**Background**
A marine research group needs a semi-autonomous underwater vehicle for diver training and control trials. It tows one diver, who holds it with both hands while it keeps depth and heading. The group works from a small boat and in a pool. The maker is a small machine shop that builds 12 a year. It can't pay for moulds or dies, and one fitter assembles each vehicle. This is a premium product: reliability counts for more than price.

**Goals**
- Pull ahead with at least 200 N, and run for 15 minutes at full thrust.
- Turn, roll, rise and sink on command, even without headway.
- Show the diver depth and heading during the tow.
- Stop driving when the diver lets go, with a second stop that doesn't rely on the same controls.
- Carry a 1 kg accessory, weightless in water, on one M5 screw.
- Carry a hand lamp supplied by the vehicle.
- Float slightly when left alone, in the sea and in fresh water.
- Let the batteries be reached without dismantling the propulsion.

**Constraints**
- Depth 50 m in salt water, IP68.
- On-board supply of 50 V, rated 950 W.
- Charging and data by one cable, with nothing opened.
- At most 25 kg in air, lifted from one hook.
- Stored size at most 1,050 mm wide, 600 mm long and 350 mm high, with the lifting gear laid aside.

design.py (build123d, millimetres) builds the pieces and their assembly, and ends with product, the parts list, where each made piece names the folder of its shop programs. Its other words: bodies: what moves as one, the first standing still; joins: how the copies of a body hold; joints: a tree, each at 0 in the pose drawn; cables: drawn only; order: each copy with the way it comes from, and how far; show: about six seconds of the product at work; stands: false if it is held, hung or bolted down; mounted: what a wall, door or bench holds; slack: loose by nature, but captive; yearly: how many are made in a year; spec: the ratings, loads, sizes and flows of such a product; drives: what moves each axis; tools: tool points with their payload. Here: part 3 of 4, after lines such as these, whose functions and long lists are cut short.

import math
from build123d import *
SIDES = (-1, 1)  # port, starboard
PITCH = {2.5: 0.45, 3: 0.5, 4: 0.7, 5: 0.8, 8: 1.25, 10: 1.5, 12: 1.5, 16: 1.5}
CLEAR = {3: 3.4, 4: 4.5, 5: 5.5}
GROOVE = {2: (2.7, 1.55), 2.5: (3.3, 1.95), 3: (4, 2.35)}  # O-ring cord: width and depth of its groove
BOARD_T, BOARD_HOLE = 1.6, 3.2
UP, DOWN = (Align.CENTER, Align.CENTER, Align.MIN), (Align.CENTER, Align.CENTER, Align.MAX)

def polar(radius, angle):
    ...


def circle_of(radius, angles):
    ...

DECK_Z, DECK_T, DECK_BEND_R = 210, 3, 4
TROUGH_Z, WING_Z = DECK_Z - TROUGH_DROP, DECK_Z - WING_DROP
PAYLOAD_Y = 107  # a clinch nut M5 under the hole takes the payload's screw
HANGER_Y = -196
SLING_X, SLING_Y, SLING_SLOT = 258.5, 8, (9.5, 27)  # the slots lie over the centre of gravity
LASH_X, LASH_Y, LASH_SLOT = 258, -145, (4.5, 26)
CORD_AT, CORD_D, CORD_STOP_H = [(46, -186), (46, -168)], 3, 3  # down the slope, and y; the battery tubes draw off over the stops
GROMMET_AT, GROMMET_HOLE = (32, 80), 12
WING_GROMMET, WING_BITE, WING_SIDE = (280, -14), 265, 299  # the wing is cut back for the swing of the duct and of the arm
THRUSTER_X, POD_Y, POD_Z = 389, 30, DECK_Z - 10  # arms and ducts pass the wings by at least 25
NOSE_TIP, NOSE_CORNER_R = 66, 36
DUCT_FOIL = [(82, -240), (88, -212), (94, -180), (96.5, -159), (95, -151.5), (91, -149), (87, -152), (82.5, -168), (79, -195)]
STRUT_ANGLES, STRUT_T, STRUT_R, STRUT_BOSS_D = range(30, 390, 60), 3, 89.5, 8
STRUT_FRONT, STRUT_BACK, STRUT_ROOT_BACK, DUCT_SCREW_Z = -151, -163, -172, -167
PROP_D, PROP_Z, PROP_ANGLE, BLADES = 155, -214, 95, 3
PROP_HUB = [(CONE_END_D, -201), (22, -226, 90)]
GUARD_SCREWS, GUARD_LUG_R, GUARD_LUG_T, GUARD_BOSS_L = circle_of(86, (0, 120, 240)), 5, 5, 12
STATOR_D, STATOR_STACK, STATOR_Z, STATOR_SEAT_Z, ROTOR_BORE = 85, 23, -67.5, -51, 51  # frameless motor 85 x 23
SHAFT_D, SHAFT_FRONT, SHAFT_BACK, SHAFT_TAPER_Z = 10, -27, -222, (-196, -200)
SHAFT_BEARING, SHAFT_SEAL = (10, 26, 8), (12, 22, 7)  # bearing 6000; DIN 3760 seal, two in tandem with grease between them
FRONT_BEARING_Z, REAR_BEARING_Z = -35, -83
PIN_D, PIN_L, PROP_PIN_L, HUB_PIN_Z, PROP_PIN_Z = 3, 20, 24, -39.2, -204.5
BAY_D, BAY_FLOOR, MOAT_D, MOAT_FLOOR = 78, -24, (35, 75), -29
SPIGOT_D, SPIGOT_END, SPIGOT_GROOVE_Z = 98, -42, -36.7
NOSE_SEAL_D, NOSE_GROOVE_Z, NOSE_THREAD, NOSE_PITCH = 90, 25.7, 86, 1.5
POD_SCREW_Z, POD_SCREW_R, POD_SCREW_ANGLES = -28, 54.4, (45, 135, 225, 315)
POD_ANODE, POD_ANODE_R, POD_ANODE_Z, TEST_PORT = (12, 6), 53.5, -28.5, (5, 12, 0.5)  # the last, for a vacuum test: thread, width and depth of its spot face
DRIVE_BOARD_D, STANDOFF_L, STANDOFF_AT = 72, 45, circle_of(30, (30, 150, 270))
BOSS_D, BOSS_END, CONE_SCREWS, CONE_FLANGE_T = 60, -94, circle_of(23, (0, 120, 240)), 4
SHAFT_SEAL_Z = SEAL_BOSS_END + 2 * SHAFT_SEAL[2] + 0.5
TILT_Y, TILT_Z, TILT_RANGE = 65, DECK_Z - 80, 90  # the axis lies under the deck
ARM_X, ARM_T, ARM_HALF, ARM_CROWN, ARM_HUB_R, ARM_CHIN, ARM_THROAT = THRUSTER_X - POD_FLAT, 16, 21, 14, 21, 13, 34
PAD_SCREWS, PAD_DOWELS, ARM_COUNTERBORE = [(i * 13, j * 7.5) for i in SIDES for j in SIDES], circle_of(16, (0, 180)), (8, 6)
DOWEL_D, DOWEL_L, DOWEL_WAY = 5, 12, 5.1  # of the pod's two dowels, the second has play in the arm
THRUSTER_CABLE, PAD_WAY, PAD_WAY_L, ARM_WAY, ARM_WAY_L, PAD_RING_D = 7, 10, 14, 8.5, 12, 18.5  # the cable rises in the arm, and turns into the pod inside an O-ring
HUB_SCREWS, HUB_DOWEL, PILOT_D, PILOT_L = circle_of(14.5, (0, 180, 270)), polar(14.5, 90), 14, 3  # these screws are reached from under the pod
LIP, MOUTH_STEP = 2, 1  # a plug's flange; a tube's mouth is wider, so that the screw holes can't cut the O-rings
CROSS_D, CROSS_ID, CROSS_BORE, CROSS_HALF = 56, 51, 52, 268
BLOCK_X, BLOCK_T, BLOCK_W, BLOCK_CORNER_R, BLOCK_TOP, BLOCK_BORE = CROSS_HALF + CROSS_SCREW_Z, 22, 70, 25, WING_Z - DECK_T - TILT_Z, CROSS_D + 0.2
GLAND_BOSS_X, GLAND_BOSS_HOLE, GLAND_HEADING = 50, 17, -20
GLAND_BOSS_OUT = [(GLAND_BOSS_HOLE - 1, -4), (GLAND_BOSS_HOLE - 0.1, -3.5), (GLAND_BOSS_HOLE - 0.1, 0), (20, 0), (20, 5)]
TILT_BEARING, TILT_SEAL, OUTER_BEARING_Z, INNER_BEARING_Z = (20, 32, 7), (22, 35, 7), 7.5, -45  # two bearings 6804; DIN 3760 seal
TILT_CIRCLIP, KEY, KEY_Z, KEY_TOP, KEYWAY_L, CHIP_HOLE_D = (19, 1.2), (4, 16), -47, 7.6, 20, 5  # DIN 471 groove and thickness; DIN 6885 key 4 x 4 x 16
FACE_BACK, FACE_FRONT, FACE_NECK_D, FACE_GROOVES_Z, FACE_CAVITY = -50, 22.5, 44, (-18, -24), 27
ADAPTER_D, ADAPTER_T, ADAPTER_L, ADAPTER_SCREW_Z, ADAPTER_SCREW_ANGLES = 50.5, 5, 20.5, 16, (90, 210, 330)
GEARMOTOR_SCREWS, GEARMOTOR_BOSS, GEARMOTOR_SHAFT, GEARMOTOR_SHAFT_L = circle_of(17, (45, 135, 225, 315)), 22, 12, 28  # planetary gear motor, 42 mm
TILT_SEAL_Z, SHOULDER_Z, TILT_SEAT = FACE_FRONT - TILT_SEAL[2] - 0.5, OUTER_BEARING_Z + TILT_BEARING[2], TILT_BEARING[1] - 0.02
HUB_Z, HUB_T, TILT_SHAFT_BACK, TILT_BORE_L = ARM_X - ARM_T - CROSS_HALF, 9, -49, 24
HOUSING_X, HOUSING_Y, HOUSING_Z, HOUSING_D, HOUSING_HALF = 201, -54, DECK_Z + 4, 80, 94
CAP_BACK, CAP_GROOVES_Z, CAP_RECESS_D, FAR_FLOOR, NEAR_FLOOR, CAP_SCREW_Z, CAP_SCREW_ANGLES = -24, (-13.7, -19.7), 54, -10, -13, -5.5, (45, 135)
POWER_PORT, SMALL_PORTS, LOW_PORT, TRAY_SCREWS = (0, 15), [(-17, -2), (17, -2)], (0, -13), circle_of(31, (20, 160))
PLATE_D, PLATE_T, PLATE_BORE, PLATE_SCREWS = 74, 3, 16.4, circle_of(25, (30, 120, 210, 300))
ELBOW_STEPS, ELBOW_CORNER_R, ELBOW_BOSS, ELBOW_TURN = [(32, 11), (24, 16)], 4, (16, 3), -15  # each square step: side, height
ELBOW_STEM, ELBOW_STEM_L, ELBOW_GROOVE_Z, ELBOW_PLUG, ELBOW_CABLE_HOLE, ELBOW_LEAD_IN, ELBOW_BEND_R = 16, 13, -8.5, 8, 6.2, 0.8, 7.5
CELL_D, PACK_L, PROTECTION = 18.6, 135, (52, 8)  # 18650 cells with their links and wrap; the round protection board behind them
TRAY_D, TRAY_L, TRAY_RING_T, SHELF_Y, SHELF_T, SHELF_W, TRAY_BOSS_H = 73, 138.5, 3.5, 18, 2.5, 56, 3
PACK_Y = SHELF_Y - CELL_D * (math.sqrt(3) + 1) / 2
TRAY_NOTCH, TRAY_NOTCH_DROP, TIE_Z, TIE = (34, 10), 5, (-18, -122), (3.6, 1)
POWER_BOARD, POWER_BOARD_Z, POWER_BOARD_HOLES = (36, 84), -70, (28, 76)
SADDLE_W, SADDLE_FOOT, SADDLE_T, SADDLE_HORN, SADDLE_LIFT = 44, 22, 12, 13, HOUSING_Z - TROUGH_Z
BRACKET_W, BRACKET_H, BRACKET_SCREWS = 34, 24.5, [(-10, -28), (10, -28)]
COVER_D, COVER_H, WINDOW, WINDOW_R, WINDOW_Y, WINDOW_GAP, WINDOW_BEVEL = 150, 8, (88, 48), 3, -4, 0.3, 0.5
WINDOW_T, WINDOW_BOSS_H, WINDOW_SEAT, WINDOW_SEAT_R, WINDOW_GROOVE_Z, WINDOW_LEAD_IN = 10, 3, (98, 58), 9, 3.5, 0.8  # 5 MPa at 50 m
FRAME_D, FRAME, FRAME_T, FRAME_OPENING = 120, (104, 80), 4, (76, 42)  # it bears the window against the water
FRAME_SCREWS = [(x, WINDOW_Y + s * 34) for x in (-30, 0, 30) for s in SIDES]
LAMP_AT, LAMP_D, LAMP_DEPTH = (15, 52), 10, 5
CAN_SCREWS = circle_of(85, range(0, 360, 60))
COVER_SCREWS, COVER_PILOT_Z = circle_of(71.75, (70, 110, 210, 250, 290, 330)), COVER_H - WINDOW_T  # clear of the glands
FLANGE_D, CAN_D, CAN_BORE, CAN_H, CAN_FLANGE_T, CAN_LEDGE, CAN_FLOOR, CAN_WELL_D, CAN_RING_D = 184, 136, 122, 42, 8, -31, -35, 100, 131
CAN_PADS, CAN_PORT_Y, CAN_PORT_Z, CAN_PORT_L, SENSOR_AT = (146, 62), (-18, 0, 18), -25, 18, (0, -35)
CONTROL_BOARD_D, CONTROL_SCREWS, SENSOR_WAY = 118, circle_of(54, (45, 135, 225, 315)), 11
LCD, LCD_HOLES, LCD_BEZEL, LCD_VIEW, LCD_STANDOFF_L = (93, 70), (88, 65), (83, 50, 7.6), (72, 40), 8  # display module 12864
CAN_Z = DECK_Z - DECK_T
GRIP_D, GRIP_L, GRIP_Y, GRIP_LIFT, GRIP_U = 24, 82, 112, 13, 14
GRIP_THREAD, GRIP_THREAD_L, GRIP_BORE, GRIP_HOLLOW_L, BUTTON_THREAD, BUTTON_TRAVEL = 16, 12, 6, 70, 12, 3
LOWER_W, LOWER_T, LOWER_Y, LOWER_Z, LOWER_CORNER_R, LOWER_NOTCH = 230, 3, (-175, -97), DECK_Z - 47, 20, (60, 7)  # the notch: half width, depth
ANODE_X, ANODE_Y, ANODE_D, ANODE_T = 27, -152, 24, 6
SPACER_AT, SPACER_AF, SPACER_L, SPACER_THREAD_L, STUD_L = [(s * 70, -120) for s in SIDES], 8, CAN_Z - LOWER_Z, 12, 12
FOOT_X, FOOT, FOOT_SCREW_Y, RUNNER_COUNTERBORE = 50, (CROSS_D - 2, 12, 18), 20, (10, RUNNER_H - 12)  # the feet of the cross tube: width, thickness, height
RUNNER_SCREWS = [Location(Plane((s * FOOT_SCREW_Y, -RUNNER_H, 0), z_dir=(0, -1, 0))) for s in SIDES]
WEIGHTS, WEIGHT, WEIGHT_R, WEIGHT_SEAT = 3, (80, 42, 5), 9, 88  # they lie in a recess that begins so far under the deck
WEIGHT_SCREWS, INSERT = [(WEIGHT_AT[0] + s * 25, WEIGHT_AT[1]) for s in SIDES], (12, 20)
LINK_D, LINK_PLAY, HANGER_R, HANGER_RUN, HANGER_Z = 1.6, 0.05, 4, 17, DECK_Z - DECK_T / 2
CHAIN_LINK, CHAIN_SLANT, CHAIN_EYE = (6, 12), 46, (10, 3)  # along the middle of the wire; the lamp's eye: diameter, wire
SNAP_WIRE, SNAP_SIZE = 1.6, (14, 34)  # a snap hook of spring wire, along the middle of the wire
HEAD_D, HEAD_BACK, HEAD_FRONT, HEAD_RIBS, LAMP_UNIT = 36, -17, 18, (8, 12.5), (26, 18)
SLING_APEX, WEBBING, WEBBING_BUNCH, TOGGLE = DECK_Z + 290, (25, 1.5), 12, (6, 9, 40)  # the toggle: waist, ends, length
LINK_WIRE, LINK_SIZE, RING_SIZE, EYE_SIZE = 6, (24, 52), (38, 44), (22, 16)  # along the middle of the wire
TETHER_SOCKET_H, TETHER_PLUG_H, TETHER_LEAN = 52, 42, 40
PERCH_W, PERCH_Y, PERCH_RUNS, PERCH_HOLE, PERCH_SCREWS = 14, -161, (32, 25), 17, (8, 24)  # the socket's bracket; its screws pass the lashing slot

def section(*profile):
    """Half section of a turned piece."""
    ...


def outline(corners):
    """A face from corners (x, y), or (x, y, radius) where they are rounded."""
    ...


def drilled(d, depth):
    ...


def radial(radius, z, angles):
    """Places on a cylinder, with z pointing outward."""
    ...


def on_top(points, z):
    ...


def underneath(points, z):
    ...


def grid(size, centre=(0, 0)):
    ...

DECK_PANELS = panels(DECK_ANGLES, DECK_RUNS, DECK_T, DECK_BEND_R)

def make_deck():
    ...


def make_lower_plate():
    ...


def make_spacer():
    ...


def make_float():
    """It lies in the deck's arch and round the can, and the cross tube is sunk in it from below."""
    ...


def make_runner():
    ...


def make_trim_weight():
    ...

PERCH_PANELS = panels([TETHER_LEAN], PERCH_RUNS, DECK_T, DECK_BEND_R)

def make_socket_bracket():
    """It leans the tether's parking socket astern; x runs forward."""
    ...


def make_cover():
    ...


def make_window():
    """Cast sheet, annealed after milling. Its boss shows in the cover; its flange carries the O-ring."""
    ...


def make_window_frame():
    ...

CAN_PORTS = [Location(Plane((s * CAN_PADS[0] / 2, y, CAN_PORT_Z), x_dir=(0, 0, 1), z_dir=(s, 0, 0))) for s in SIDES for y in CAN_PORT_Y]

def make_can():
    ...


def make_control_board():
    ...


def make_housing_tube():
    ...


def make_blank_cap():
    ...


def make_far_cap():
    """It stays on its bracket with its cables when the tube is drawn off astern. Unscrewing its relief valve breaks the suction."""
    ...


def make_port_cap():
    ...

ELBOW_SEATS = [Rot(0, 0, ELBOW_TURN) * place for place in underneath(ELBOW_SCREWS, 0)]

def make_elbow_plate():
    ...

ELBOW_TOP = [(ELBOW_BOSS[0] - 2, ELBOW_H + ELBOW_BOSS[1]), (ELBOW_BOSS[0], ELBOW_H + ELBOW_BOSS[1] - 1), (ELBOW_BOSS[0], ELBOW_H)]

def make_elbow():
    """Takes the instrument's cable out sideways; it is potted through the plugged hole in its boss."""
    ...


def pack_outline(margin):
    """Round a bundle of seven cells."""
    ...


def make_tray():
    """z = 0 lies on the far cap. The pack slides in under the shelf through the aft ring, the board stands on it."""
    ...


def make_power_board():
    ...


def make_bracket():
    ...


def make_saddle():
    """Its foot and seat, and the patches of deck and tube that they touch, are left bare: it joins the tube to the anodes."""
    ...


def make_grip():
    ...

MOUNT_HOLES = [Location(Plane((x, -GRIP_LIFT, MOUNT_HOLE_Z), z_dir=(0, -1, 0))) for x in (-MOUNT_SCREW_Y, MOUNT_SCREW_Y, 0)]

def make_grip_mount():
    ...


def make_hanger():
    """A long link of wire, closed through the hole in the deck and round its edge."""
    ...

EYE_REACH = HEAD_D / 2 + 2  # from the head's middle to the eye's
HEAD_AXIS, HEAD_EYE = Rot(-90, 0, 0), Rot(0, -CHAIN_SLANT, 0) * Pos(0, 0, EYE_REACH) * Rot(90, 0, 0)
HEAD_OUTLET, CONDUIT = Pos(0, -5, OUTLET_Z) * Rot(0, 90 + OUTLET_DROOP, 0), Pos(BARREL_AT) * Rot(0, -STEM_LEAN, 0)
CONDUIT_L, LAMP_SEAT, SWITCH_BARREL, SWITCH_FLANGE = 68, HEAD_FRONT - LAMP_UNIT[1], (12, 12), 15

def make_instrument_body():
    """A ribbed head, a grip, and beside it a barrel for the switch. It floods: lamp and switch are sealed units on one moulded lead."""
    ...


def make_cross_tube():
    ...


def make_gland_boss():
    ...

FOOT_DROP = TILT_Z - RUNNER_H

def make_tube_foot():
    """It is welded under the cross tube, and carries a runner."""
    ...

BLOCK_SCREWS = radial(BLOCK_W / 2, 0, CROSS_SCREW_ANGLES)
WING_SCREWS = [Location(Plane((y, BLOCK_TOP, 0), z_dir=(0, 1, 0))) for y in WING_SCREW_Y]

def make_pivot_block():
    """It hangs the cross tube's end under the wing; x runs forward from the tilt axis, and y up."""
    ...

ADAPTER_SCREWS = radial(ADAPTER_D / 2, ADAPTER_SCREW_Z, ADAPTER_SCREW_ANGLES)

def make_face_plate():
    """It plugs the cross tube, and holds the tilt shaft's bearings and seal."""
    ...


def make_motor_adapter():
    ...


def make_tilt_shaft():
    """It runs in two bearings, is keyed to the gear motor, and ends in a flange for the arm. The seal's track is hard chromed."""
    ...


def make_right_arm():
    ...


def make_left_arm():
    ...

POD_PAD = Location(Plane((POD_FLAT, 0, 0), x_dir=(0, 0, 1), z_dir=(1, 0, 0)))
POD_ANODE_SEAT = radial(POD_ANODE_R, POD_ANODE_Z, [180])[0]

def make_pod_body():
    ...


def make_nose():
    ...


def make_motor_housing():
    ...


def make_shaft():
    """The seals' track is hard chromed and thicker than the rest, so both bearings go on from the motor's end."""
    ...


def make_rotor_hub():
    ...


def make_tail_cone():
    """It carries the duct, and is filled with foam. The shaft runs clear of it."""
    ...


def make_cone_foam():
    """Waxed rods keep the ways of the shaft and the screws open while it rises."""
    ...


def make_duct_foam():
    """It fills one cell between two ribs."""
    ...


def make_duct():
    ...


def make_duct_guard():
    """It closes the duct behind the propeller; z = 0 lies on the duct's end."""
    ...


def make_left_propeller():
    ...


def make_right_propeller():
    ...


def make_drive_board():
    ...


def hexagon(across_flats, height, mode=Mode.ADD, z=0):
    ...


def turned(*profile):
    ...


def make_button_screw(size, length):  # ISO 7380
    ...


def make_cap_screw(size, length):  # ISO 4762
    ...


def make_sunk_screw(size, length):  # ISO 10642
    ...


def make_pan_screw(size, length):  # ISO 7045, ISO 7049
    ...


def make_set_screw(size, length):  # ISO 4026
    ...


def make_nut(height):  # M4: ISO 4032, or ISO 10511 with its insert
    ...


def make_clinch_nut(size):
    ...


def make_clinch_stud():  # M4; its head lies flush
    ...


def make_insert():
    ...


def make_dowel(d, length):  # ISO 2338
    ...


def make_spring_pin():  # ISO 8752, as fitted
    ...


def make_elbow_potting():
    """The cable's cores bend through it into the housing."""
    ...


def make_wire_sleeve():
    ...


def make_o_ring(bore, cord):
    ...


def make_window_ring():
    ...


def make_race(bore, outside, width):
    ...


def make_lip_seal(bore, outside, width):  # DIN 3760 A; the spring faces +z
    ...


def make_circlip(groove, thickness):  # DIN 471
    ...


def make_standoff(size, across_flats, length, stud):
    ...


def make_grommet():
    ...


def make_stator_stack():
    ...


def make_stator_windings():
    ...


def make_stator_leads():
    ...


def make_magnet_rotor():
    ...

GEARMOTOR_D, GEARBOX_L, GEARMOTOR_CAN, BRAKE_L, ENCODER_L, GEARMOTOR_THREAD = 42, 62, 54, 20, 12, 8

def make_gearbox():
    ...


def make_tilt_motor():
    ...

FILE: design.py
def make_gearbox_shaft():
    with BuildPart() as shaft:
        revolve(section((0, GEARMOTOR_SHAFT_L), (GEARMOTOR_SHAFT - 1, GEARMOTOR_SHAFT_L), (GEARMOTOR_SHAFT, GEARMOTOR_SHAFT_L - 0.5), (GEARMOTOR_SHAFT, -GEARMOTOR_THREAD),
                        (0, -GEARMOTOR_THREAD)), Axis.Z)
        with BuildSketch(Plane.YZ.offset(KEY_TOP)):  # it comes with its key
            with Locations((0, KEY_Z + KEY[1] / 2 - FACE_BACK + ADAPTER_T)):
                SlotOverall(KEY[1], KEY[0], rotation=90)
        extrude(amount=-KEY[0])
    return shaft.part


LCD_PINS = [(-40 + 2.54 * k, LCD_HOLES[1] / 2) for k in range(20)]


def make_display_board():
    with BuildPart() as board:
        Box(*LCD, BOARD_T, align=DOWN)
        with Locations(*grid(LCD_HOLES)):
            Hole(1.5)
        with Locations(*LCD_PINS):
            Hole(0.5)
    return board.part


def make_display_bezel():
    with BuildPart() as bezel:
        Box(*LCD_BEZEL, align=UP)
        Box(LCD_BEZEL[0] - 1, LCD_BEZEL[1] - 1, LCD_BEZEL[2] - 0.5, align=UP, mode=Mode.SUBTRACT)
        Box(*LCD_VIEW, LCD_BEZEL[2], align=UP, mode=Mode.SUBTRACT)
    return bezel.part


def make_display_screen():
    with BuildPart() as screen:
        Box(LCD_BEZEL[0] - 1, LCD_BEZEL[1] - 1, LCD_BEZEL[2] - 0.5, align=UP)
    return screen.part


def make_lamp():
    return turned((0, 1.5), (LAMP_D - 0.1, 0, 9), (LAMP_D - 0.1, -LAMP_DEPTH), (4, -LAMP_DEPTH), (4, -13), (0, -13))


PORT_THREAD_L, SHORT_THREAD_L, PENETRATOR_H, ANGLE_GLAND = 12, 8, 14, (10, 16)  # the last: height and reach of its mouth


def port_fitting(size, top, bore, length=PORT_THREAD_L):
    """A metric thread of 1.5 pitch under a flange with a face seal, and a hexagon."""
    with BuildPart() as fitting:
        revolve(section((0, 2), (size + 4, 2), (size + 4, 0), (size, 0), (size, 0.8 - length), (size - 1.6, -length), (0, -length)), Axis.Z)
        hexagon(size + 2, 6)
        if top:
            revolve(section((0, top), (size - 3, top), (size + 1, top - 2, 2), (size + 1, 6), (0, 6)), Axis.Z)
        if bore:
            Hole(bore / 2)
    return fitting.part


def make_penetrator(size, bore):
    return port_fitting(size, PENETRATOR_H, bore)


SOCKET_NOSE, THRUSTER_PLUG, PLUG_OUTLET = (12, 6, 14), (18, 32), (25, 22)  # thread, from and to; diameter, height; height and reach of its mouth


def make_thruster_socket():
    size, start, end = SOCKET_NOSE
    with BuildPart() as socket:
        add(port_fitting(16, 0, 0))
        with Locations((0, 0, start)):
            Cylinder(size / 2, end - start, align=UP)
    return socket.part


def make_thruster_plug():
    (size, start, end), (d, top), (height, reach) = SOCKET_NOSE, THRUSTER_PLUG, PLUG_OUTLET
    with BuildPart() as plug:
        revolve(section((0, top), (d - 8, top), (d - 4, top - 2, 2), (d - 4, 19), (d, 18), (d, start + 1), (d - 2, start), (size, start), (size, end + 1), (0, end + 1)), Axis.Z)
        with Locations(*radial(reach, height, [0])):
            Cone(5.5, THRUSTER_CABLE / 2 + 1, reach, align=DOWN)
    return plug.part


KILL_KEY_D, KILL_KEY_H, LANYARD_Z = 16, 9, 5


def make_kill_switch():
    return port_fitting(12, PENETRATOR_H, 0)


def make_kill_key():
    """A magnet that lies on the switch; a pull on its lanyard from any side peels it off."""
    with BuildPart() as key:
        revolve(section((0, KILL_KEY_H), (KILL_KEY_D - 4, KILL_KEY_H), (KILL_KEY_D, KILL_KEY_H - 2, 2), (KILL_KEY_D, -1.5), (14.5, -1.5), (12, 0), (0, 0)), Axis.Z)
        with Locations(*radial(KILL_KEY_D / 2, LANYARD_Z, [0])):
            drilled(CORD_D + 0.2, KILL_KEY_D / 2)
    return key.part


def make_relief_valve():
    return port_fitting(12, 11, 0)


def make_depth_sensor():
    with BuildPart() as sensor:
        add(port_fitting(12, 9, 0, SHORT_THREAD_L))
        with Locations((0, 0, 9)):
            drilled(3, 3)
    return sensor.part


def make_angle_gland():
    height, reach = ANGLE_GLAND
    with BuildPart() as gland:
        add(port_fitting(12, height + 7, 0, SHORT_THREAD_L))
        with Locations(*radial(reach, height, [0])):
            Cylinder(6.2, reach, align=DOWN)
            drilled(6.6, reach)
        with Locations((0, 0, height + 3.3)):
            drilled(6.6, 2 * height)
    return gland.part


BUTTON_H, BUTTON_STEM = 5, 8


def make_button_body():
    return turned((BUTTON_STEM + 0.2, BUTTON_H), (14, BUTTON_H), (15, BUTTON_H - 0.5), (15, 0), (BUTTON_THREAD, 0), (BUTTON_THREAD, -11), (0, -11), (0, -5), (BUTTON_STEM + 0.2, -5))


def make_button_cap():
    seat = BUTTON_H + BUTTON_TRAVEL
    return turned((0, seat + 7), (11, seat + 7), (14, seat + 5.5, 1.5), (14, seat), (BUTTON_STEM, seat), (BUTTON_STEM, -2), (0, -2))


def make_battery_pack():
    """Two bundles of seven cells, end to end, and the protection board under their wrap; z = 0 is its fore end."""
    with BuildPart() as pack:
        extrude(Pos(0, PACK_Y) * pack_outline(0), PACK_L, dir=(0, 0, -1))
        with BuildSketch(Plane.XY.offset(-PACK_L)):
            Circle(PROTECTION[0] / 2)
            with Locations((0, SHELF_Y)):
                Rectangle(*[PROTECTION[0]] * 2, align=(Align.CENTER, Align.MIN), mode=Mode.SUBTRACT)
        extrude(amount=-PROTECTION[1])
    return pack.part


def make_cable_tie():
    """Drawn round the pack and the shelf."""
    flank = SHELF_W / 2
    with BuildPart() as tie:
        with BuildSketch(mode=Mode.PRIVATE) as bundle:
            add(Pos(0, PACK_Y) * pack_outline(0))
            with Locations((0, PACK_Y)):
                Rectangle(2 * flank, SHELF_Y + SHELF_T - PACK_Y, align=(Align.CENTER, Align.MIN))
        inner = bundle.sketch
        with BuildSketch():
            add(inner)
            offset(amount=TIE[1])
            add(inner, mode=Mode.SUBTRACT)
        extrude(amount=TIE[0] / 2, both=True)
        with Locations((flank + TIE[1] + 1.9, 0)):
            Box(4, 6, 6)
    return tie.part


def make_anode():
    return turned((5, ANODE_T), (ANODE_D - 6, ANODE_T), (ANODE_D, ANODE_T - 3, 3), (ANODE_D, 0), (5, 0))


def make_pod_anode():
    d, thickness = POD_ANODE
    return turned((CLEAR[3], thickness), (d - 4, thickness), (d, thickness - 2, 2), (d, 0), (CLEAR[3], 0))


def make_cord_stop():
    return turned((CORD_D, CORD_STOP_H), (5, CORD_STOP_H), (8, CORD_STOP_H - 1.5, 1.5), (8, 0), (CORD_D, 0))


def make_tether_socket():
    top = TETHER_SOCKET_H
    return turned((0, top + 8), (10, top + 8), (10, top), (14, top), (14, top - 10), (9, top - 14), (9, 6), (12, 4), (12, 0), (4, 0), (4, -10), (0, -10))


def make_tether_plug():
    with BuildPart() as plug:
        revolve(section((0, TETHER_PLUG_H), (8, TETHER_PLUG_H), (12, 28), (12, 22), (15, 20), (15, 1), (14, 0), (0, 0)), Axis.Z)
        with Locations(Rot(180, 0, 0)):
            drilled(10, 9)
    return plug.part


def make_instrument_lamp():
    d, length = LAMP_UNIT
    return turned((0, length - 1.5), (d - 6, length - 1.5), (d - 4, length), (d, length), (d, 0), (0, 0))


def make_instrument_switch():
    size, length = SWITCH_BARREL
    return turned((0, 9), (5, 9), (8, 7.5, 1.5), (8, 3), (SWITCH_FLANGE - 2, 3), (SWITCH_FLANGE, 2), (SWITCH_FLANGE, 0), (size, 0), (size, -length), (0, -length))


def wire_loop(size, radii, wire):
    """A closed loop in the xz plane that stands on the origin, with its lower and upper corner radius."""
    half, height = size[0] / 2, size[1]
    path = (Plane.XZ * outline([(-half, 0, radii[0]), (half, 0, radii[0]), (half, height, radii[1]), (-half, height, radii[1])])).wire()
    return Solid.sweep(Face(Wire.make_circle(wire / 2, Plane(path @ 0, z_dir=path % 0))), path)


def make_chain_link():
    with BuildPart() as link:
        with BuildSketch(Plane.XZ, mode=Mode.PRIVATE) as oval:
            with Locations((0, -CHAIN_LINK[1] / 2)):
                SlotOverall(CHAIN_LINK[1], CHAIN_LINK[0], rotation=90)
        path = oval.sketch.wire()
        add(Solid.sweep(Face(Wire.make_circle(LINK_D / 2, Plane(path @ 0, z_dir=path % 0))), path))
    return link.part


def make_snap_hook():
    with BuildPart() as hook:
        add(wire_loop(SNAP_SIZE, (6.5, 6.5), SNAP_WIRE))
        with Locations((SNAP_SIZE[0] / 2, 0, 0.8 * SNAP_SIZE[1])):
            Box(6, 6, 0.3, mode=Mode.SUBTRACT)  # here its gate closes
    return hook.part


def make_sling_link():
    with BuildPart() as link:
        add(wire_loop(LINK_SIZE, (5.5, 11.5), LINK_WIRE))
        with Locations((-LINK_SIZE[0] / 2, 0, LINK_SIZE[1] / 2)):
            Cylinder(5.5, 22)  # its screw sleeve
    return link.part


def make_lifting_ring():
    with BuildPart() as ring:
        add(wire_loop(RING_SIZE, (18, 6), LINK_WIRE))
        with Locations((0, 0, RING_SIZE[1] + 3)):
            add(wire_loop(EYE_SIZE, (4, 6), 4))
    return ring.part


def tangent_angle(point, radius, turn):
    """Where a line from that point meets the housing, seen from astern."""
    dx, dz = point[0] - HOUSING_X, point[1] - HOUSING_Z
    return math.degrees(math.atan2(dz, dx) + turn * math.acos(radius / math.hypot(dx, dz)))


TOGGLE_Z = WING_Z - DECK_T - TOGGLE[1] / 2
SLING_TWIST = [(0, WEBBING_BUNCH, 0), (0.12, 17, 35), (0.35, WEBBING[0], 62), (0.7, WEBBING[0], 45), (1, WEBBING[0], 0)]  # part of the way, width, twist


def make_toggle():
    waist, ends, length = TOGGLE
    half = [(ends - 1, length / 2), (ends, length / 2 - 0.5), (ends, WEBBING[0] / 2 + 0.2), (waist, WEBBING[0] / 2 + 0.2)]
    return turned((0, length / 2), *half, *[(d, -z) for d, z in half[::-1]], (0, -length / 2))

def make_sling():
    """It runs from the link over each housing to a sewn eye under the wing."""
    width, thickness = WEBBING
    lie, knee = (HOUSING_D + thickness) / 2, (LINK_WIRE + thickness) / 2
    top, eye = (knee * math.sqrt(0.5), SLING_APEX + knee * math.sqrt(0.5)), (SLING_X, TOGGLE_Z + knee)
    first, last = tangent_angle(top, lie, -1), tangent_angle(eye, lie, 1)
    on_housing = [Vector(HOUSING_X, HOUSING_Z) + Vector(polar(lie, a)) for a in (first, (first + last) / 2, last)]
    start, end = Vector(top[0], 0, top[1]), Vector(on_housing[0].X, 0, on_housing[0].Y)
    with BuildPart() as sling:
        for part, wide, twist in SLING_TWIST:
            with BuildSketch(Plane(start + (end - start) * part, x_dir=(0, 1, 0), z_dir=end - start)):
                Rectangle(wide, thickness, rotation=twist)
        loft()
        with BuildSketch(Plane.XZ):
            with BuildLine():
                ThreePointArc(*on_housing)
                Line(on_housing[2], eye)
            trace(line_width=thickness)
            with Locations((SLING_X, TOGGLE_Z)):
                Circle(TOGGLE[0] / 2 + thickness)
                Circle(TOGGLE[0] / 2, mode=Mode.SUBTRACT)
        extrude(amount=width / 2, both=True)
        mirror(about=Plane.YZ)
        with BuildSketch(Plane.XZ):
            with Locations((0, SLING_APEX)):
                Circle(LINK_WIRE / 2 + thickness + 0.1)
                Circle(LINK_WIRE / 2, mode=Mode.SUBTRACT)
        extrude(amount=WEBBING_BUNCH / 2 + 0.1, both=True)
    return sling.part


# ---- Where the pieces lie. A list for both sides has the port side's copies first

def each(frames, *places):
    return [frame * place for frame in frames for place in places]


def up(z):
    return Pos(0, 0, z)


def on_deck(side, panel, u, y):
    return up(DECK_Z) * Rot(0, 0, 90 - 90 * side) * DECK_PANELS[panel] * Pos(u, side * y)


FLIP = Rot(180, 0, 0)
CAN = up(CAN_Z)
PANE, WINDOW_FRAME = CAN * Pos(0, WINDOW_Y, COVER_PILOT_Z), CAN * up(COVER_PILOT_Z - FRAME_T)
DISPLAY, CONTROL = WINDOW_FRAME * Pos(0, WINDOW_Y, -LCD_STANDOFF_L), CAN * up(CAN_LEDGE)
HOUSINGS = [Location(Plane((s * HOUSING_X, HOUSING_Y, HOUSING_Z), x_dir=(-1, 0, 0), z_dir=(0, 1, 0))) for s in SIDES]
FAR, NEAR = each(HOUSINGS, up(HOUSING_HALF)), each(HOUSINGS, Rot(0, 180, 0) * up(HOUSING_HALF))
CAPS = [cap_place for pair in zip(FAR, NEAR) for cap_place in pair]
TRAYS = each(FAR, up(CAP_BACK))
POWER = each(TRAYS, Location(Plane((0, SHELF_Y + SHELF_T + TRAY_BOSS_H, POWER_BOARD_Z), x_dir=(1, 0, 0), z_dir=(0, 1, 0))))
INBOARD_PORTS, OUTBOARD_PORTS = ([far * Pos(*at, LIP) for far, at in zip(FAR, ports)] for ports in (SMALL_PORTS, SMALL_PORTS[::-1]))
PLATE = NEAR[0] * up(LIP)
ELBOW = PLATE * up(PLATE_T) * Rot(0, 0, ELBOW_TURN)
GRIPS = [on_deck(s, 1, GRIP_U, GRIP_Y) * Location(Plane((0, 0, GRIP_LIFT), x_dir=(0, -1, 0), z_dir=(-1, 0, 0))) for s in SIDES]
CROSS = Location(Plane((0, TILT_Y, TILT_Z), x_dir=(0, 1, 0), z_dir=(1, 0, 0)))
BOSS = Pos(GLAND_BOSS_X, TILT_Y, TILT_Z + CROSS_D / 2) * Rot(0, 0, GLAND_HEADING)
BLOCKS, FEET, ARMS = ([CROSS * up(s * x) for s in SIDES] for x in (BLOCK_X, FOOT_X, ARM_X))
RUNNERS = each(FEET, Pos(0, -FOOT_DROP))
FACES = [Location(Plane((s * CROSS_HALF, TILT_Y, TILT_Z), x_dir=(0, s, 0), z_dir=(s, 0, 0))) for s in SIDES]
ADAPTERS, GEARMOTORS = each(FACES, up(FACE_BACK)), each(FACES, up(FACE_BACK - ADAPTER_T) * Rot(0, 0, -90))
PODS = [Location(Plane((s * THRUSTER_X, POD_Y, POD_Z), x_dir=(-s, 0, 0), z_dir=(0, 1, 0))) for s in SIDES]
SPINS = [pod * Rot(0, 0, s * PROP_ANGLE) for s, pod in zip(SIDES, PODS)]
PADS, STATORS, DRIVES = each(PODS, POD_PAD), each(PODS, up(STATOR_Z)), each(PODS, up(MOAT_FLOOR + STANDOFF_L))
SHAFT_BEARINGS = up(FRONT_BEARING_Z), up(REAR_BEARING_Z)
TILT_BEARINGS = up(OUTER_BEARING_Z), up(INNER_BEARING_Z)
ARM_GLANDS = [Pos(s * (ARM_X - ARM_T / 2), POD_Y, TILT_Z + ARM_CHIN) * FLIP for s in SIDES]
POWER_PORTS, KILL_PORT = each(FAR, Pos(*POWER_PORT, LIP)), FAR[0] * Pos(*LOW_PORT, LIP)
PLUG_TURNS = [Rot(0, 0, 90 + 110 * s) for s in SIDES]  # the mouths look outboard and down
PERCH = Pos(LASH_X, PERCH_Y, WING_Z + DECK_T) * Rot(0, 0, 90)
TETHER_SOCKET = PERCH * PERCH_PANELS[1] * Pos(PERCH_HOLE, 0)
HANGER = Location(Plane((0, HANGER_Y - HANGER_R - 1 - HANGER_RUN / 2, HANGER_Z), x_dir=(0, 1, 0), z_dir=(1, 0, 0)))
HOOK = Pos((HANGER * Pos(-HANGER_RUN / 2, -HANGER_R)).position) * Rot(0, -CHAIN_SLANT, 0)  # the chain hangs down its z
CHAIN_TOP = LINK_D + LINK_PLAY
SNAP_Z = CHAIN_TOP - CHAIN_LINK[1] + (LINK_D + SNAP_WIRE) / 2 + LINK_PLAY - SNAP_SIZE[1]
HEAD = Pos((HOOK * up(SNAP_Z + (SNAP_WIRE + CHAIN_EYE[1] - CHAIN_EYE[0]) / 2 + LINK_PLAY - EYE_REACH)).position)
CAN_GLANDS = each([CAN], *CAN_PORTS)

AT = {
    "Deck": [up(DECK_Z)],
    "Grommet": [place for s in SIDES for place in (on_deck(s, 1, *GROMMET_AT), Pos(s * WING_GROMMET[0], WING_GROMMET[1], WING_Z))],
    "Cord stop": [on_deck(s, 1, *at) for s in SIDES for at in CORD_AT],
    "Payload nut": underneath([(0, PAYLOAD_Y)], CAN_Z),
    "Spacer stud": underneath(SPACER_AT, DECK_Z), "Spacer": on_top(SPACER_AT, LOWER_Z),
    "Lower plate": [up(LOWER_Z)],
    "Lower plate screw": underneath(SPACER_AT, LOWER_Z - LOWER_T),
    "Anode": [Pos(s * ANODE_X, ANODE_Y, LOWER_Z) for s in SIDES],
    "Anode screw": underneath([(s * ANODE_X, ANODE_Y) for s in SIDES], LOWER_Z - LOWER_T),
    "Float": [CAN],
    "Weight insert": underneath(WEIGHT_SCREWS, CAN_Z - WEIGHT_SEAT),
    "Trim weight": [up(CAN_Z - WEIGHT_SEAT - WEIGHT[2] * (k + 1)) for k in range(WEIGHTS)],
    "Weight screw": underneath(WEIGHT_SCREWS, CAN_Z - WEIGHT_SEAT - WEIGHT[2] * WEIGHTS),
    "Runner": RUNNERS,
    "Runner screw": each(each(RUNNERS, *RUNNER_SCREWS), up(-RUNNER_COUNTERBORE[1])),

    "Cover": [CAN],
    "Window": [PANE], "Window O-ring": [PANE * up(WINDOW_GROOVE_Z)],
    "Window frame": [WINDOW_FRAME],
    "Frame screw": each([WINDOW_FRAME], *underneath(FRAME_SCREWS, 0)),
    "Lamp": [CAN * Pos(*LAMP_AT, COVER_H)],
    "Display standoff": each([WINDOW_FRAME], *underneath(grid(LCD_HOLES, (0, WINDOW_Y)), 0)),
    "Display board": [DISPLAY], "Display bezel": [DISPLAY], "Display screen": [DISPLAY],
    "Display screw": each([DISPLAY], *underneath(grid(LCD_HOLES), -BOARD_T)),
    "Can": [CAN],
    "Can O-ring": [CAN * up(-GROOVE[3][1] / 2)],
    "Depth sensor": each([CAN], *underneath([SENSOR_AT], -CAN_H)),
    "Can penetrator": CAN_GLANDS[1:],
    "Can relief valve": CAN_GLANDS[:1],
    "Controller board": [CONTROL],
    "Controller screw": each([CONTROL], *on_top(CONTROL_SCREWS, BOARD_T)),
    "Can screw": on_top(CAN_SCREWS, DECK_Z),
    "Can nut": underneath(CAN_SCREWS, CAN_Z - CAN_FLANGE_T),
    "Cover screw": underneath(COVER_SCREWS, CAN_Z - CAN_FLANGE_T),

    "Housing tube": HOUSINGS,
    "Far cap": FAR, "Port cap": NEAR[:1], "Blank cap": NEAR[1:],
    "Far cap O-ring": each(FAR, *map(up, CAP_GROOVES_Z)),
    "Near cap O-ring": each(NEAR, *map(up, CAP_GROOVES_Z)),
    "Cap screw": each(CAPS, *radial(HOUSING_D / 2, CAP_SCREW_Z, CAP_SCREW_ANGLES)),
    "Thruster socket": POWER_PORTS, "Thruster plug": [port * turn for port, turn in zip(POWER_PORTS, PLUG_TURNS)],
    "Bus penetrator": INBOARD_PORTS, "Relief valve": OUTBOARD_PORTS,
    "Kill switch": [KILL_PORT], "Kill key": [KILL_PORT * up(PENETRATOR_H)], "Tether penetrator": each(FAR[1:], Pos(*LOW_PORT, LIP)),
    "Tray": TRAYS,
    "Tray screw": each(TRAYS, *underneath(TRAY_SCREWS, -TRAY_RING_T)),
    "Battery pack": each(TRAYS, up(-TRAY_RING_T)),
    "Cable tie": each(TRAYS, *map(up, TIE_Z)),
    "Power board": POWER,
    "Power board screw": each(POWER, *on_top(grid(POWER_BOARD_HOLES), BOARD_T)),
    "Elbow plate": [PLATE],
    "Elbow plate screw": each([PLATE], *on_top(PLATE_SCREWS, PLATE_T)),
    "Elbow": [ELBOW],
    "Elbow O-ring": [ELBOW * up(ELBOW_GROOVE_Z)],
    "Elbow screw": each([PLATE], *ELBOW_SEATS),
    "Elbow plug": [ELBOW * up(ELBOW_TOP[0][1])],
    "Elbow potting": [ELBOW],
    "Saddle": each(NEAR, Pos(0, -SADDLE_LIFT, CAP_SCREW_Z)),
    "Saddle screw": each(NEAR, *radial(SADDLE_LIFT + DECK_T, CAP_SCREW_Z, [270])),
    "Bracket": each(FAR, Pos(0, -SADDLE_LIFT, LIP + SADDLE_T / 2)),
    "Bracket foot screw": each(FAR, *radial(SADDLE_LIFT + DECK_T, LIP + SADDLE_T / 2, [270])),
    "Bracket screw": each(FAR, *on_top(BRACKET_SCREWS, LIP + SADDLE_T)),

    "Grip mount": GRIPS, "Grip": GRIPS,
    "Button body": each(GRIPS, up(GRIP_L)), "Button cap": each(GRIPS, up(GRIP_L)),
    "Grip screw": each(each(GRIPS, *MOUNT_HOLES[:2]), up(DECK_T)),
    "Wire sleeve": each(GRIPS, MOUNT_HOLES[2] * up(DECK_T)),
    "Hanger": [HANGER],
    "Chain link": [HOOK * up(CHAIN_TOP)], "Snap hook": [HOOK * up(SNAP_Z) * Rot(0, 0, 90)],
    "Instrument body": [HEAD], "Instrument lamp": [HEAD * HEAD_AXIS * up(LAMP_SEAT)], "Instrument switch": [HEAD * CONDUIT * FLIP],
    "Socket bracket": [PERCH],
    "Socket bracket nut": [PERCH * Pos(u, 0) for u in PERCH_SCREWS], "Socket bracket screw": [PERCH * Pos(u, 0, -2 * DECK_T) * FLIP for u in PERCH_SCREWS],
    "Tether socket": [TETHER_SOCKET],
    "Socket nut": [TETHER_SOCKET * up(-DECK_T) * FLIP],
    "Tether plug": [TETHER_SOCKET * up(TETHER_SOCKET_H)],
    "Sling": [Pos(0, SLING_Y)],
    "Toggle pin": [Pos(s * SLING_X, SLING_Y, TOGGLE_Z) * Rot(90, 0, 0) for s in SIDES],
    "Sling link": [Pos(0, SLING_Y, SLING_APEX) * Rot(0, 0, 90)],
    "Lifting ring": [Pos(0, SLING_Y, SLING_APEX + LINK_SIZE[1] - LINK_WIRE - 0.05)],

    "Cross tube": [CROSS],
    "Gland boss": [BOSS],
    "Angle gland": [BOSS * up(GLAND_BOSS_OUT[-1][1])],
    "Tube foot": FEET,
    "Pivot block": BLOCKS,
    "Block screw": each(BLOCKS, *BLOCK_SCREWS),
    "Wing screw": each(each(BLOCKS, *WING_SCREWS), up(DECK_T)),
    "Face plate": FACES,
    "Face plate O-ring": each(FACES, *map(up, FACE_GROOVES_Z)),
    "Tilt bearing outer": each(FACES, *TILT_BEARINGS), "Tilt bearing inner": each(FACES, *TILT_BEARINGS),
    "Tilt seal": each(FACES, up(TILT_SEAL_Z)),
    "Tilt shaft": FACES,
    "Tilt circlip": each(FACES, up(INNER_BEARING_Z - TILT_CIRCLIP[1])),
    "Hub dowel": each(FACES, Pos(*HUB_DOWEL, HUB_Z - DOWEL_L / 2)),
    "Motor adapter": ADAPTERS,
    "Adapter screw": each(ADAPTERS, *ADAPTER_SCREWS),
    "Gearbox screw": each(ADAPTERS, *on_top(GEARMOTOR_SCREWS, 0)),
    "Tilt gearbox": GEARMOTORS, "Tilt motor": GEARMOTORS, "Gearbox shaft": each(ADAPTERS, up(-ADAPTER_T)),

    "Left arm": ARMS[:1], "Right arm": ARMS[1:],
    "Hub screw": each(FACES, *on_top(HUB_SCREWS, HUB_Z + ARM_T)),
    "Arm O-ring": each(PADS, up(GROOVE[2][1] / 2)),
    "Arm screw": each(PADS, *on_top(PAD_SCREWS, ARM_T - ARM_COUNTERBORE[1])),
    "Arm dowel": each(PADS, *on_top(PAD_DOWELS, -DOWEL_L / 2)),
    "Arm gland": ARM_GLANDS,
    "Pod body": PODS, "Nose": PODS, "Motor housing": PODS, "Tail cone": PODS, "Duct": PODS,
    "Cone foam": PODS, "Duct foam": each(PODS, *[Rot(0, 0, angle) for angle in STRUT_ANGLES]),
    "Nose O-ring": each(PODS, up(NOSE_GROOVE_Z)),
    "Spigot O-ring": each(PODS, up(SPIGOT_GROOVE_Z)),
    "Pod screw": each(PODS, *radial(POD_SCREW_R, POD_SCREW_Z, POD_SCREW_ANGLES)),
    "Pod anode": each(PODS, POD_ANODE_SEAT), "Pod anode screw": each(PODS, POD_ANODE_SEAT * up(POD_ANODE[1])),
    "Test port screw": each(PODS, up(NOSE_TIP - TEST_PORT[2])),
    "Stator stack": STATORS, "Stator windings": STATORS, "Stator leads": STATORS,
    "Shaft seal": each(PODS, up(SHAFT_SEAL_Z) * FLIP, up(SHAFT_SEAL_Z - SHAFT_SEAL[2]) * FLIP),
    "Shaft bearing outer": each(PODS, *SHAFT_BEARINGS), "Shaft bearing inner": each(PODS, *SHAFT_BEARINGS),
    "Standoff": each(PODS, *on_top(STANDOFF_AT, MOAT_FLOOR)),
    "Drive board": DRIVES,
    "Drive board screw": each(DRIVES, *on_top(STANDOFF_AT, BOARD_T)),
    "Cone screw": each(PODS, *underneath(CONE_SCREWS, BOSS_END - CONE_FLANGE_T)),
    "Duct screw": each(PODS, *underneath(circle_of(STRUT_R, STRUT_ANGLES), DUCT_SCREW_Z)),
    "Propeller shaft": SPINS, "Rotor hub": SPINS,
    "Magnet rotor": STATORS,
    "Hub pin": each(SPINS, *radial(-PIN_L / 2, HUB_PIN_Z, [0])),
    "Drive pin": each(SPINS, *radial(-PROP_PIN_L / 2, PROP_PIN_Z, [0])),
    "Left propeller": SPINS[:1], "Right propeller": SPINS[1:],
    "Propeller screw": each(SPINS, up(PROP_HUB[1][1]) * FLIP),
    "Duct guard": each(PODS, up(DUCT_FOIL[0][1])),
    "Guard screw": each(PODS, *underneath(GUARD_SCREWS, DUCT_FOIL[0][1] - GUARD_LUG_T)),
}

if __name__ == "__main__":
    assembly = Compound(children=[
        *[place * make_deck() for place in AT["Deck"]],  # Deck
        *[place * make_grommet() for place in AT["Grommet"]],  # Grommet
        *[place * make_cord_stop() for place in AT["Cord stop"]],  # Cord stop
        *[place * make_clinch_nut(5) for place in AT["Payload nut"]],  # Payload nut
        *[place * make_lower_plate() for place in AT["Lower plate"]],  # Lower plate
        *[place * make_clinch_stud() for place in AT["Spacer stud"]],  # Spacer stud
        *[place * make_spacer() for place in AT["Spacer"]],  # Spacer
        *[place * make_button_screw(4, 12) for place in AT["Lower plate screw"]],  # Lower plate screw
        *[place * make_trim_weight() for place in AT["Trim weight"]],  # Trim weight
        *[place * make_insert() for place in AT["Weight insert"]],  # Weight insert
        *[place * make_cap_screw(5, 20) for place in AT["Weight screw"]],  # Weight screw
        *[place * make_anode() for place in AT["Anode"]],  # Anode
        *[place * make_button_screw(5, 8) for place in AT["Anode screw"]],  # Anode screw
        *[place * make_float() for place in AT["Float"]],  # Float
        *[place * make_runner() for place in AT["Runner"]],  # Runner
        *[place * make_cap_screw(5, 20) for place in AT["Runner screw"]],  # Runner screw
        *[place * make_cover() for place in AT["Cover"]],  # Cover
        *[place * make_window() for place in AT["Window"]],  # Window
        *[place * make_window_ring() for place in AT["Window O-ring"]],  # Window O-ring
        *[place * make_window_frame() for place in AT["Window frame"]],  # Window frame
        *[place * make_cap_screw(3, 10) for place in AT["Frame screw"]],  # Frame screw
        *[place * make_standoff(2.5, 4.5, LCD_STANDOFF_L, FRAME_T) for place in AT["Display standoff"]],  # Display standoff
        *[place * make_lamp() for place in AT["Lamp"]],  # Lamp
        *[place * make_display_board() for place in AT["Display board"]],  # Display board
        *[place * make_display_bezel() for place in AT["Display bezel"]],  # Display bezel
        *[place * make_display_screen() for place in AT["Display screen"]],  # Display screen
        *[place * make_cap_screw(2.5, 6) for place in AT["Display screw"]],  # Display screw
        *[place * make_can() for place in AT["Can"]],  # Can
        *[place * make_o_ring(128, 3) for place in AT["Can O-ring"]],  # Can O-ring
        *[place * make_depth_sensor() for place in AT["Depth sensor"]],  # Depth sensor
        *[place * make_penetrator(12, 6.6) for place in AT["Can penetrator"]],  # Can penetrator
        *[place * make_relief_valve() for place in AT["Can relief valve"]],  # Can relief valve
        *[place * make_control_board() for place in AT["Controller board"]],  # Controller board
        *[place * make_pan_screw(3, 8) for place in AT["Controller screw"]],  # Controller screw
        *[place * make_button_screw(4, 20) for place in AT["Can screw"]],  # Can screw
        *[place * make_cap_screw(3, 12) for place in AT["Cover screw"]],  # Cover screw
        *[place * make_nut(5) for place in AT["Can nut"]],  # Can nut
        *[place * make_housing_tube() for place in AT["Housing tube"]],  # Housing tube
        *[place * make_far_cap() for place in AT["Far cap"]],  # Far cap
        *[place * make_port_cap() for place in AT["Port cap"]],  # Port cap
        *[place * make_blank_cap() for place in AT["Blank cap"]],  # Blank cap
        *[place * make_o_ring(70, 3) for place in AT["Far cap O-ring"]],  # Far cap O-ring
        *[place * make_o_ring(70, 3) for place in AT["Near cap O-ring"]],  # Near cap O-ring
        *[place * make_sunk_screw(3, 10) for place in AT["Cap screw"]],  # Cap screw
        *[place * make_thruster_socket() for place in AT["Thruster socket"]],  # Thruster socket
        *[place * make_thruster_plug() for place in AT["Thruster plug"]],  # Thruster plug
        *[place * make_penetrator(12, 6.6) for place in AT["Bus penetrator"]],  # Bus penetrator
        *[place * make_kill_switch() for place in AT["Kill switch"]],  # Kill switch
        *[place * make_kill_key() for place in AT["Kill key"]],  # Kill key
        *[place * make_penetrator(12, 6.6) for place in AT["Tether penetrator"]],  # Tether penetrator
        *[place * make_relief_valve() for place in AT["Relief valve"]],  # Relief valve
        *[place * make_tray() for place in AT["Tray"]],  # Tray
        *[place * make_pan_screw(3, 10) for place in AT["Tray screw"]],  # Tray screw
        *[place * make_battery_pack() for place in AT["Battery pack"]],  # Battery pack
        *[place * make_cable_tie() for place in AT["Cable tie"]],  # Cable tie
        *[place * make_power_board() for place in AT["Power board"]],  # Power board
        *[place * make_pan_screw(2.9, 6.5) for place in AT["Power board screw"]],  # Power board screw
        *[place * make_elbow_plate() for place in AT["Elbow plate"]],  # Elbow plate
        *[place * make_button_screw(4, 12) for place in AT["Elbow plate screw"]],  # Elbow plate screw
        *[place * make_elbow() for place in AT["Elbow"]],  # Elbow
        *[place * make_o_ring(12.5, 2) for place in AT["Elbow O-ring"]],  # Elbow O-ring
        *[place * make_sunk_screw(3, 8) for place in AT["Elbow screw"]],  # Elbow screw
        *[place * make_set_screw(8, 6) for place in AT["Elbow plug"]],  # Elbow plug
        *[place * make_elbow_potting() for place in AT["Elbow potting"]],  # Elbow potting
        *[place * make_saddle() for place in AT["Saddle"]],  # Saddle
        *[place * make_button_screw(5, 25) for place in AT["Saddle screw"]],  # Saddle screw
        *[place * make_bracket() for place in AT["Bracket"]],  # Bracket
        *[place * make_button_screw(5, 16) for place in AT["Bracket foot screw"]],  # Bracket foot screw
        *[place * make_button_screw(4, 20) for place in AT["Bracket screw"]],  # Bracket screw
        *[place * make_grip_mount() for place in AT["Grip mount"]],  # Grip mount
        *[place * make_grip() for place in AT["Grip"]],  # Grip
        *[place * make_button_body() for place in AT["Button body"]],  # Button body
        *[place * make_button_cap() for place in AT["Button cap"]],  # Button cap
        *[place * make_button_screw(4, 10) for place in AT["Grip screw"]],  # Grip screw
        *[place * make_wire_sleeve() for place in AT["Wire sleeve"]],  # Wire sleeve
        *[place * make_hanger() for place in AT["Hanger"]],  # Hanger
        *[place * make_chain_link() for place in AT["Chain link"]],  # Chain link
        *[place * make_snap_hook() for place in AT["Snap hook"]],  # Snap hook
        *[place * make_instrument_body() for place in AT["Instrument body"]],  # Instrument body
        *[place * make_instrument_lamp() for place in AT["Instrument lamp"]],  # Instrument lamp
        *[place * make_instrument_switch() for place in AT["Instrument switch"]],  # Instrument switch
        *[place * make_socket_bracket() for place in AT["Socket bracket"]],  # Socket bracket
        *[place * make_button_screw(4, 10) for place in AT["Socket bracket screw"]],  # Socket bracket screw
        *[place * make_clinch_nut(4) for place in AT["Socket bracket nut"]],  # Socket bracket nut
        *[place * make_tether_socket() for place in AT["Tether socket"]],  # Tether socket
        *[place * make_nut(5) for place in AT["Socket nut"]],  # Socket nut
        *[place * make_tether_plug() for place in AT["Tether plug"]],  # Tether plug
        *[place * make_sling() for place in AT["Sling"]],  # Sling
        *[place * make_toggle() for place in AT["Toggle pin"]],  # Toggle pin
        *[place * make_sling_link() for place in AT["Sling link"]],  # Sling link
        *[place * make_lifting_ring() for place in AT["Lifting ring"]],  # Lifting ring
        *[place * make_cross_tube() for place in AT["Cross tube"]],  # Cross tube
        *[place * make_gland_boss() for place in AT["Gland boss"]],  # Gland boss
        *[place * make_angle_gland() for place in AT["Angle gland"]],  # Angle gland
        *[place * make_tube_foot() for place in AT["Tube foot"]],  # Tube foot
        *[place * make_pivot_block() for place in AT["Pivot block"]],  # Pivot block
        *[place * make_cap_screw(5, 16) for place in AT["Block screw"]],  # Block screw
        *[place * make_button_screw(5, 12) for place in AT["Wing screw"]],  # Wing screw
        *[place * make_face_plate() for place in AT["Face plate"]],  # Face plate
        *[place * make_o_ring(47, 3) for place in AT["Face plate O-ring"]],  # Face plate O-ring
        *[place * make_race(24.4, *TILT_BEARING[1:]) for place in AT["Tilt bearing outer"]],  # Tilt bearing outer
        *[place * make_race(TILT_BEARING[0], 23.8, TILT_BEARING[2]) for place in AT["Tilt bearing inner"]],  # Tilt bearing inner
        *[place * make_lip_seal(*TILT_SEAL) for place in AT["Tilt seal"]],  # Tilt seal
        *[place * make_tilt_shaft() for place in AT["Tilt shaft"]],  # Tilt shaft
        *[place * make_circlip(*TILT_CIRCLIP) for place in AT["Tilt circlip"]],  # Tilt circlip
        *[place * make_dowel(DOWEL_D, DOWEL_L) for place in AT["Hub dowel"]],  # Hub dowel
        *[place * make_motor_adapter() for place in AT["Motor adapter"]],  # Motor adapter
        *[place * make_sunk_screw(3, 8) for place in AT["Adapter screw"]],  # Adapter screw
        *[place * make_sunk_screw(4, 12) for place in AT["Gearbox screw"]],  # Gearbox screw
        *[place * make_gearbox() for place in AT["Tilt gearbox"]],  # Tilt gearbox
        *[place * make_tilt_motor() for place in AT["Tilt motor"]],  # Tilt motor
        *[place * make_gearbox_shaft() for place in AT["Gearbox shaft"]],  # Gearbox shaft
        *[place * make_left_arm() for place in AT["Left arm"]],  # Left arm
        *[place * make_right_arm() for place in AT["Right arm"]],  # Right arm
        *[place * make_button_screw(5, 25) for place in AT["Hub screw"]],  # Hub screw
        *[place * make_o_ring(16.5, 2) for place in AT["Arm O-ring"]],  # Arm O-ring
        *[place * make_cap_screw(4, 16) for place in AT["Arm screw"]],  # Arm screw
        *[place * make_dowel(DOWEL_D, DOWEL_L) for place in AT["Arm dowel"]],  # Arm dowel
        *[place * make_penetrator(12, THRUSTER_CABLE + 0.1) for place in AT["Arm gland"]],  # Arm gland
        *[place * make_pod_body() for place in AT["Pod body"]],  # Pod body
        *[place * make_nose() for place in AT["Nose"]],  # Nose
        *[place * make_motor_housing() for place in AT["Motor housing"]],  # Motor housing
        *[place * make_tail_cone() for place in AT["Tail cone"]],  # Tail cone
        *[place * make_duct() for place in AT["Duct"]],  # Duct
        *[place * make_cone_foam() for place in AT["Cone foam"]],  # Cone foam
        *[place * make_duct_foam() for place in AT["Duct foam"]],  # Duct foam
        *[place * make_o_ring(86, 2.5) for place in AT["Nose O-ring"]],  # Nose O-ring
        *[place * make_o_ring(94, 2.5) for place in AT["Spigot O-ring"]],  # Spigot O-ring
        *[place * make_sunk_screw(3, 10) for place in AT["Pod screw"]],  # Pod screw
        *[place * make_pod_anode() for place in AT["Pod anode"]],  # Pod anode
        *[place * make_pan_screw(3, 16) for place in AT["Pod anode screw"]],  # Pod anode screw
        *[place * make_button_screw(5, 6) for place in AT["Test port screw"]],  # Test port screw
        *[place * make_stator_stack() for place in AT["Stator stack"]],  # Stator stack
        *[place * make_stator_windings() for place in AT["Stator windings"]],  # Stator windings
        *[place * make_stator_leads() for place in AT["Stator leads"]],  # Stator leads
        *[place * make_lip_seal(*SHAFT_SEAL) for place in AT["Shaft seal"]],  # Shaft seal
        *[place * make_race(15.7, *SHAFT_BEARING[1:]) for place in AT["Shaft bearing outer"]],  # Shaft bearing outer
        *[place * make_race(SHAFT_D, 15.1, SHAFT_BEARING[2]) for place in AT["Shaft bearing inner"]],  # Shaft bearing inner
        *[place * make_standoff(3, 5.5, STANDOFF_L, 6) for place in AT["Standoff"]],  # Standoff
        *[place * make_drive_board() for place in AT["Drive board"]],  # Drive board
        *[place * make_pan_screw(3, 6) for place in AT["Drive board screw"]],  # Drive board screw
        *[place * make_cap_screw(4, 12) for place in AT["Cone screw"]],  # Cone screw
        *[place * make_pan_screw(2.9, 13) for place in AT["Duct screw"]],  # Duct screw
        *[place * make_shaft() for place in AT["Propeller shaft"]],  # Propeller shaft
        *[place * make_rotor_hub() for place in AT["Rotor hub"]],  # Rotor hub
        *[place * make_magnet_rotor() for place in AT["Magnet rotor"]],  # Magnet rotor

        *[place * make_spring_pin() for place in AT["Hub pin"]],  # Hub pin
        *[place * make_dowel(PIN_D, PROP_PIN_L) for place in AT["Drive pin"]],  # Drive pin
        *[place * make_left_propeller() for place in AT["Left propeller"]],  # Left propeller
        *[place * make_right_propeller() for place in AT["Right propeller"]],  # Right propeller
        *[place * make_button_screw(5, 12) for place in AT["Propeller screw"]],  # Propeller screw
        *[place * make_duct_guard() for place in AT["Duct guard"]],  # Duct guard
        *[place * make_pan_screw(2.9, 13) for place in AT["Guard screw"]],  # Guard screw
    ])


# ---- The product

AL, AL_SHEET, STAINLESS, ACETAL, NYLON = "aluminium 6061-T6", "aluminium 5052-H32", "stainless steel 316", "acetal (POM)", "PA12"
OLIVE, BLUE, ANODISED, BLACK, FOAM = "#7f8a78 paint", "#2f6fb0 anodised aluminium", "#26282b anodised aluminium", "#26282b plastic", "#3a3a38 foam"
HAND = {-1: "left", 1: "right"}
THRUST_MOTOR = "frameless torque motor 85 x 23, bore 51, 2.4 N m, Hall sensors"
GEAR_MOTOR = "planetary gear motor 42 mm, four stages, 24 V, 10 rpm, 15 N m, keyed shaft, spring-applied brake, multi-turn absolute encoder"
LCD_MODULE = "character or graphic LCD module 12864, 128 x 64 dots, 93 x 70, 5 V"
BRIDLE = "two-leg lifting bridle of 25 mm webbing, 0.9 m, 300 kg, with swivel ring, screw link and sewn-in toggles"
BUTTON = "sealed proportional push button M12 x 1.5, Hall effect, spring return, 3.3 V, with moulded lead, 100 m"
POTTING, POUR_FOAM = "two-part polyurethane potting resin", "two-part polyurethane resin for rigid foam, 130 kg/m3, closed cells"


def made(folder, material, finish, **more):
    return {"folder": folder, "material": material, "finish": finish, **more}


def bought(name, material, finish, grams, **more):
    return {"bought": name, "material": material, "finish": finish, "grams": grams, **more}


def stainless(name):
    return {"bought": name, "material": STAINLESS, "finish": "stainless steel"}


def o_ring(size):
    return {"bought": f"ORING {size}", "material": "rubber NBR"}


def thread(male, d, start, end, pitch=None, place=Location()):
    return {"male": male, "d": d, "pitch": pitch or PITCH[d], "from": list((place * up(start)).position), "to": list((place * up(end)).position)}


def fitting(name, grams, size=12, length=PORT_THREAD_L):
    return bought(f"{name}, M{size} x 1.5 x {length} with O-ring, 100 m", AL, ANODISED, grams, threads=[thread(True, size, 0, -length)])


def copies(name, side=0):
    """The names of a piece's copies: all, or those on one side."""
    names = [f"{name}-{k + 1}" for k in range(len(AT[name]))]
    half = len(names) // 2
    return names if not side or not half else names[:half] if side < 0 else names[half:]


def one(name, side):
    return copies(name, side)[0]


def on_side(side, *names):
    return [copy for name in names for copy in copies(name, side)]


def joined(first, second, how):
    """Each copy of the first piece, with the copy of the second on its side."""
    sides = SIDES if len(AT[first]) > 1 else [0]
    return [[copy, one(second, side), how] for side in sides for copy in copies(first, side)]


def way(place, direction=(0, 0, 1)):
    return [round(c, 4) for c in (place * Pos(direction)).position - place.position]


def put(name, side=0, travel=40, come=(0, 0, 1), together=()):
    """A step for each copy; it comes from that direction of its own frame."""
    return [{"put": [copy, *[f"{other}-{copy.rsplit('-', 1)[1]}" for other in together]], "from": way(AT[name][copies(name).index(copy)], come), "travel": travel}
            for copy in copies(name, side)]


def begin(side, *names):
    return [{"put": on_side(side, *names)}]


def bring(group, direction, travel):
    return [{"put": [f"@{group}"], "from": list(direction), "travel": travel}]


def in_place(name, how, side=0):
    return [{"put": [copy], "in_place": how} for copy in copies(name, side)]


def group(name, *steps):
    return {"group": name, "steps": [step for part in steps for step in part]}


BEHIND, FORE, AFT, BELOW, ABOVE = (0, 0, -1), (0, 1, 0), (0, -1, 0), (0, 0, -1), (0, 0, 1)
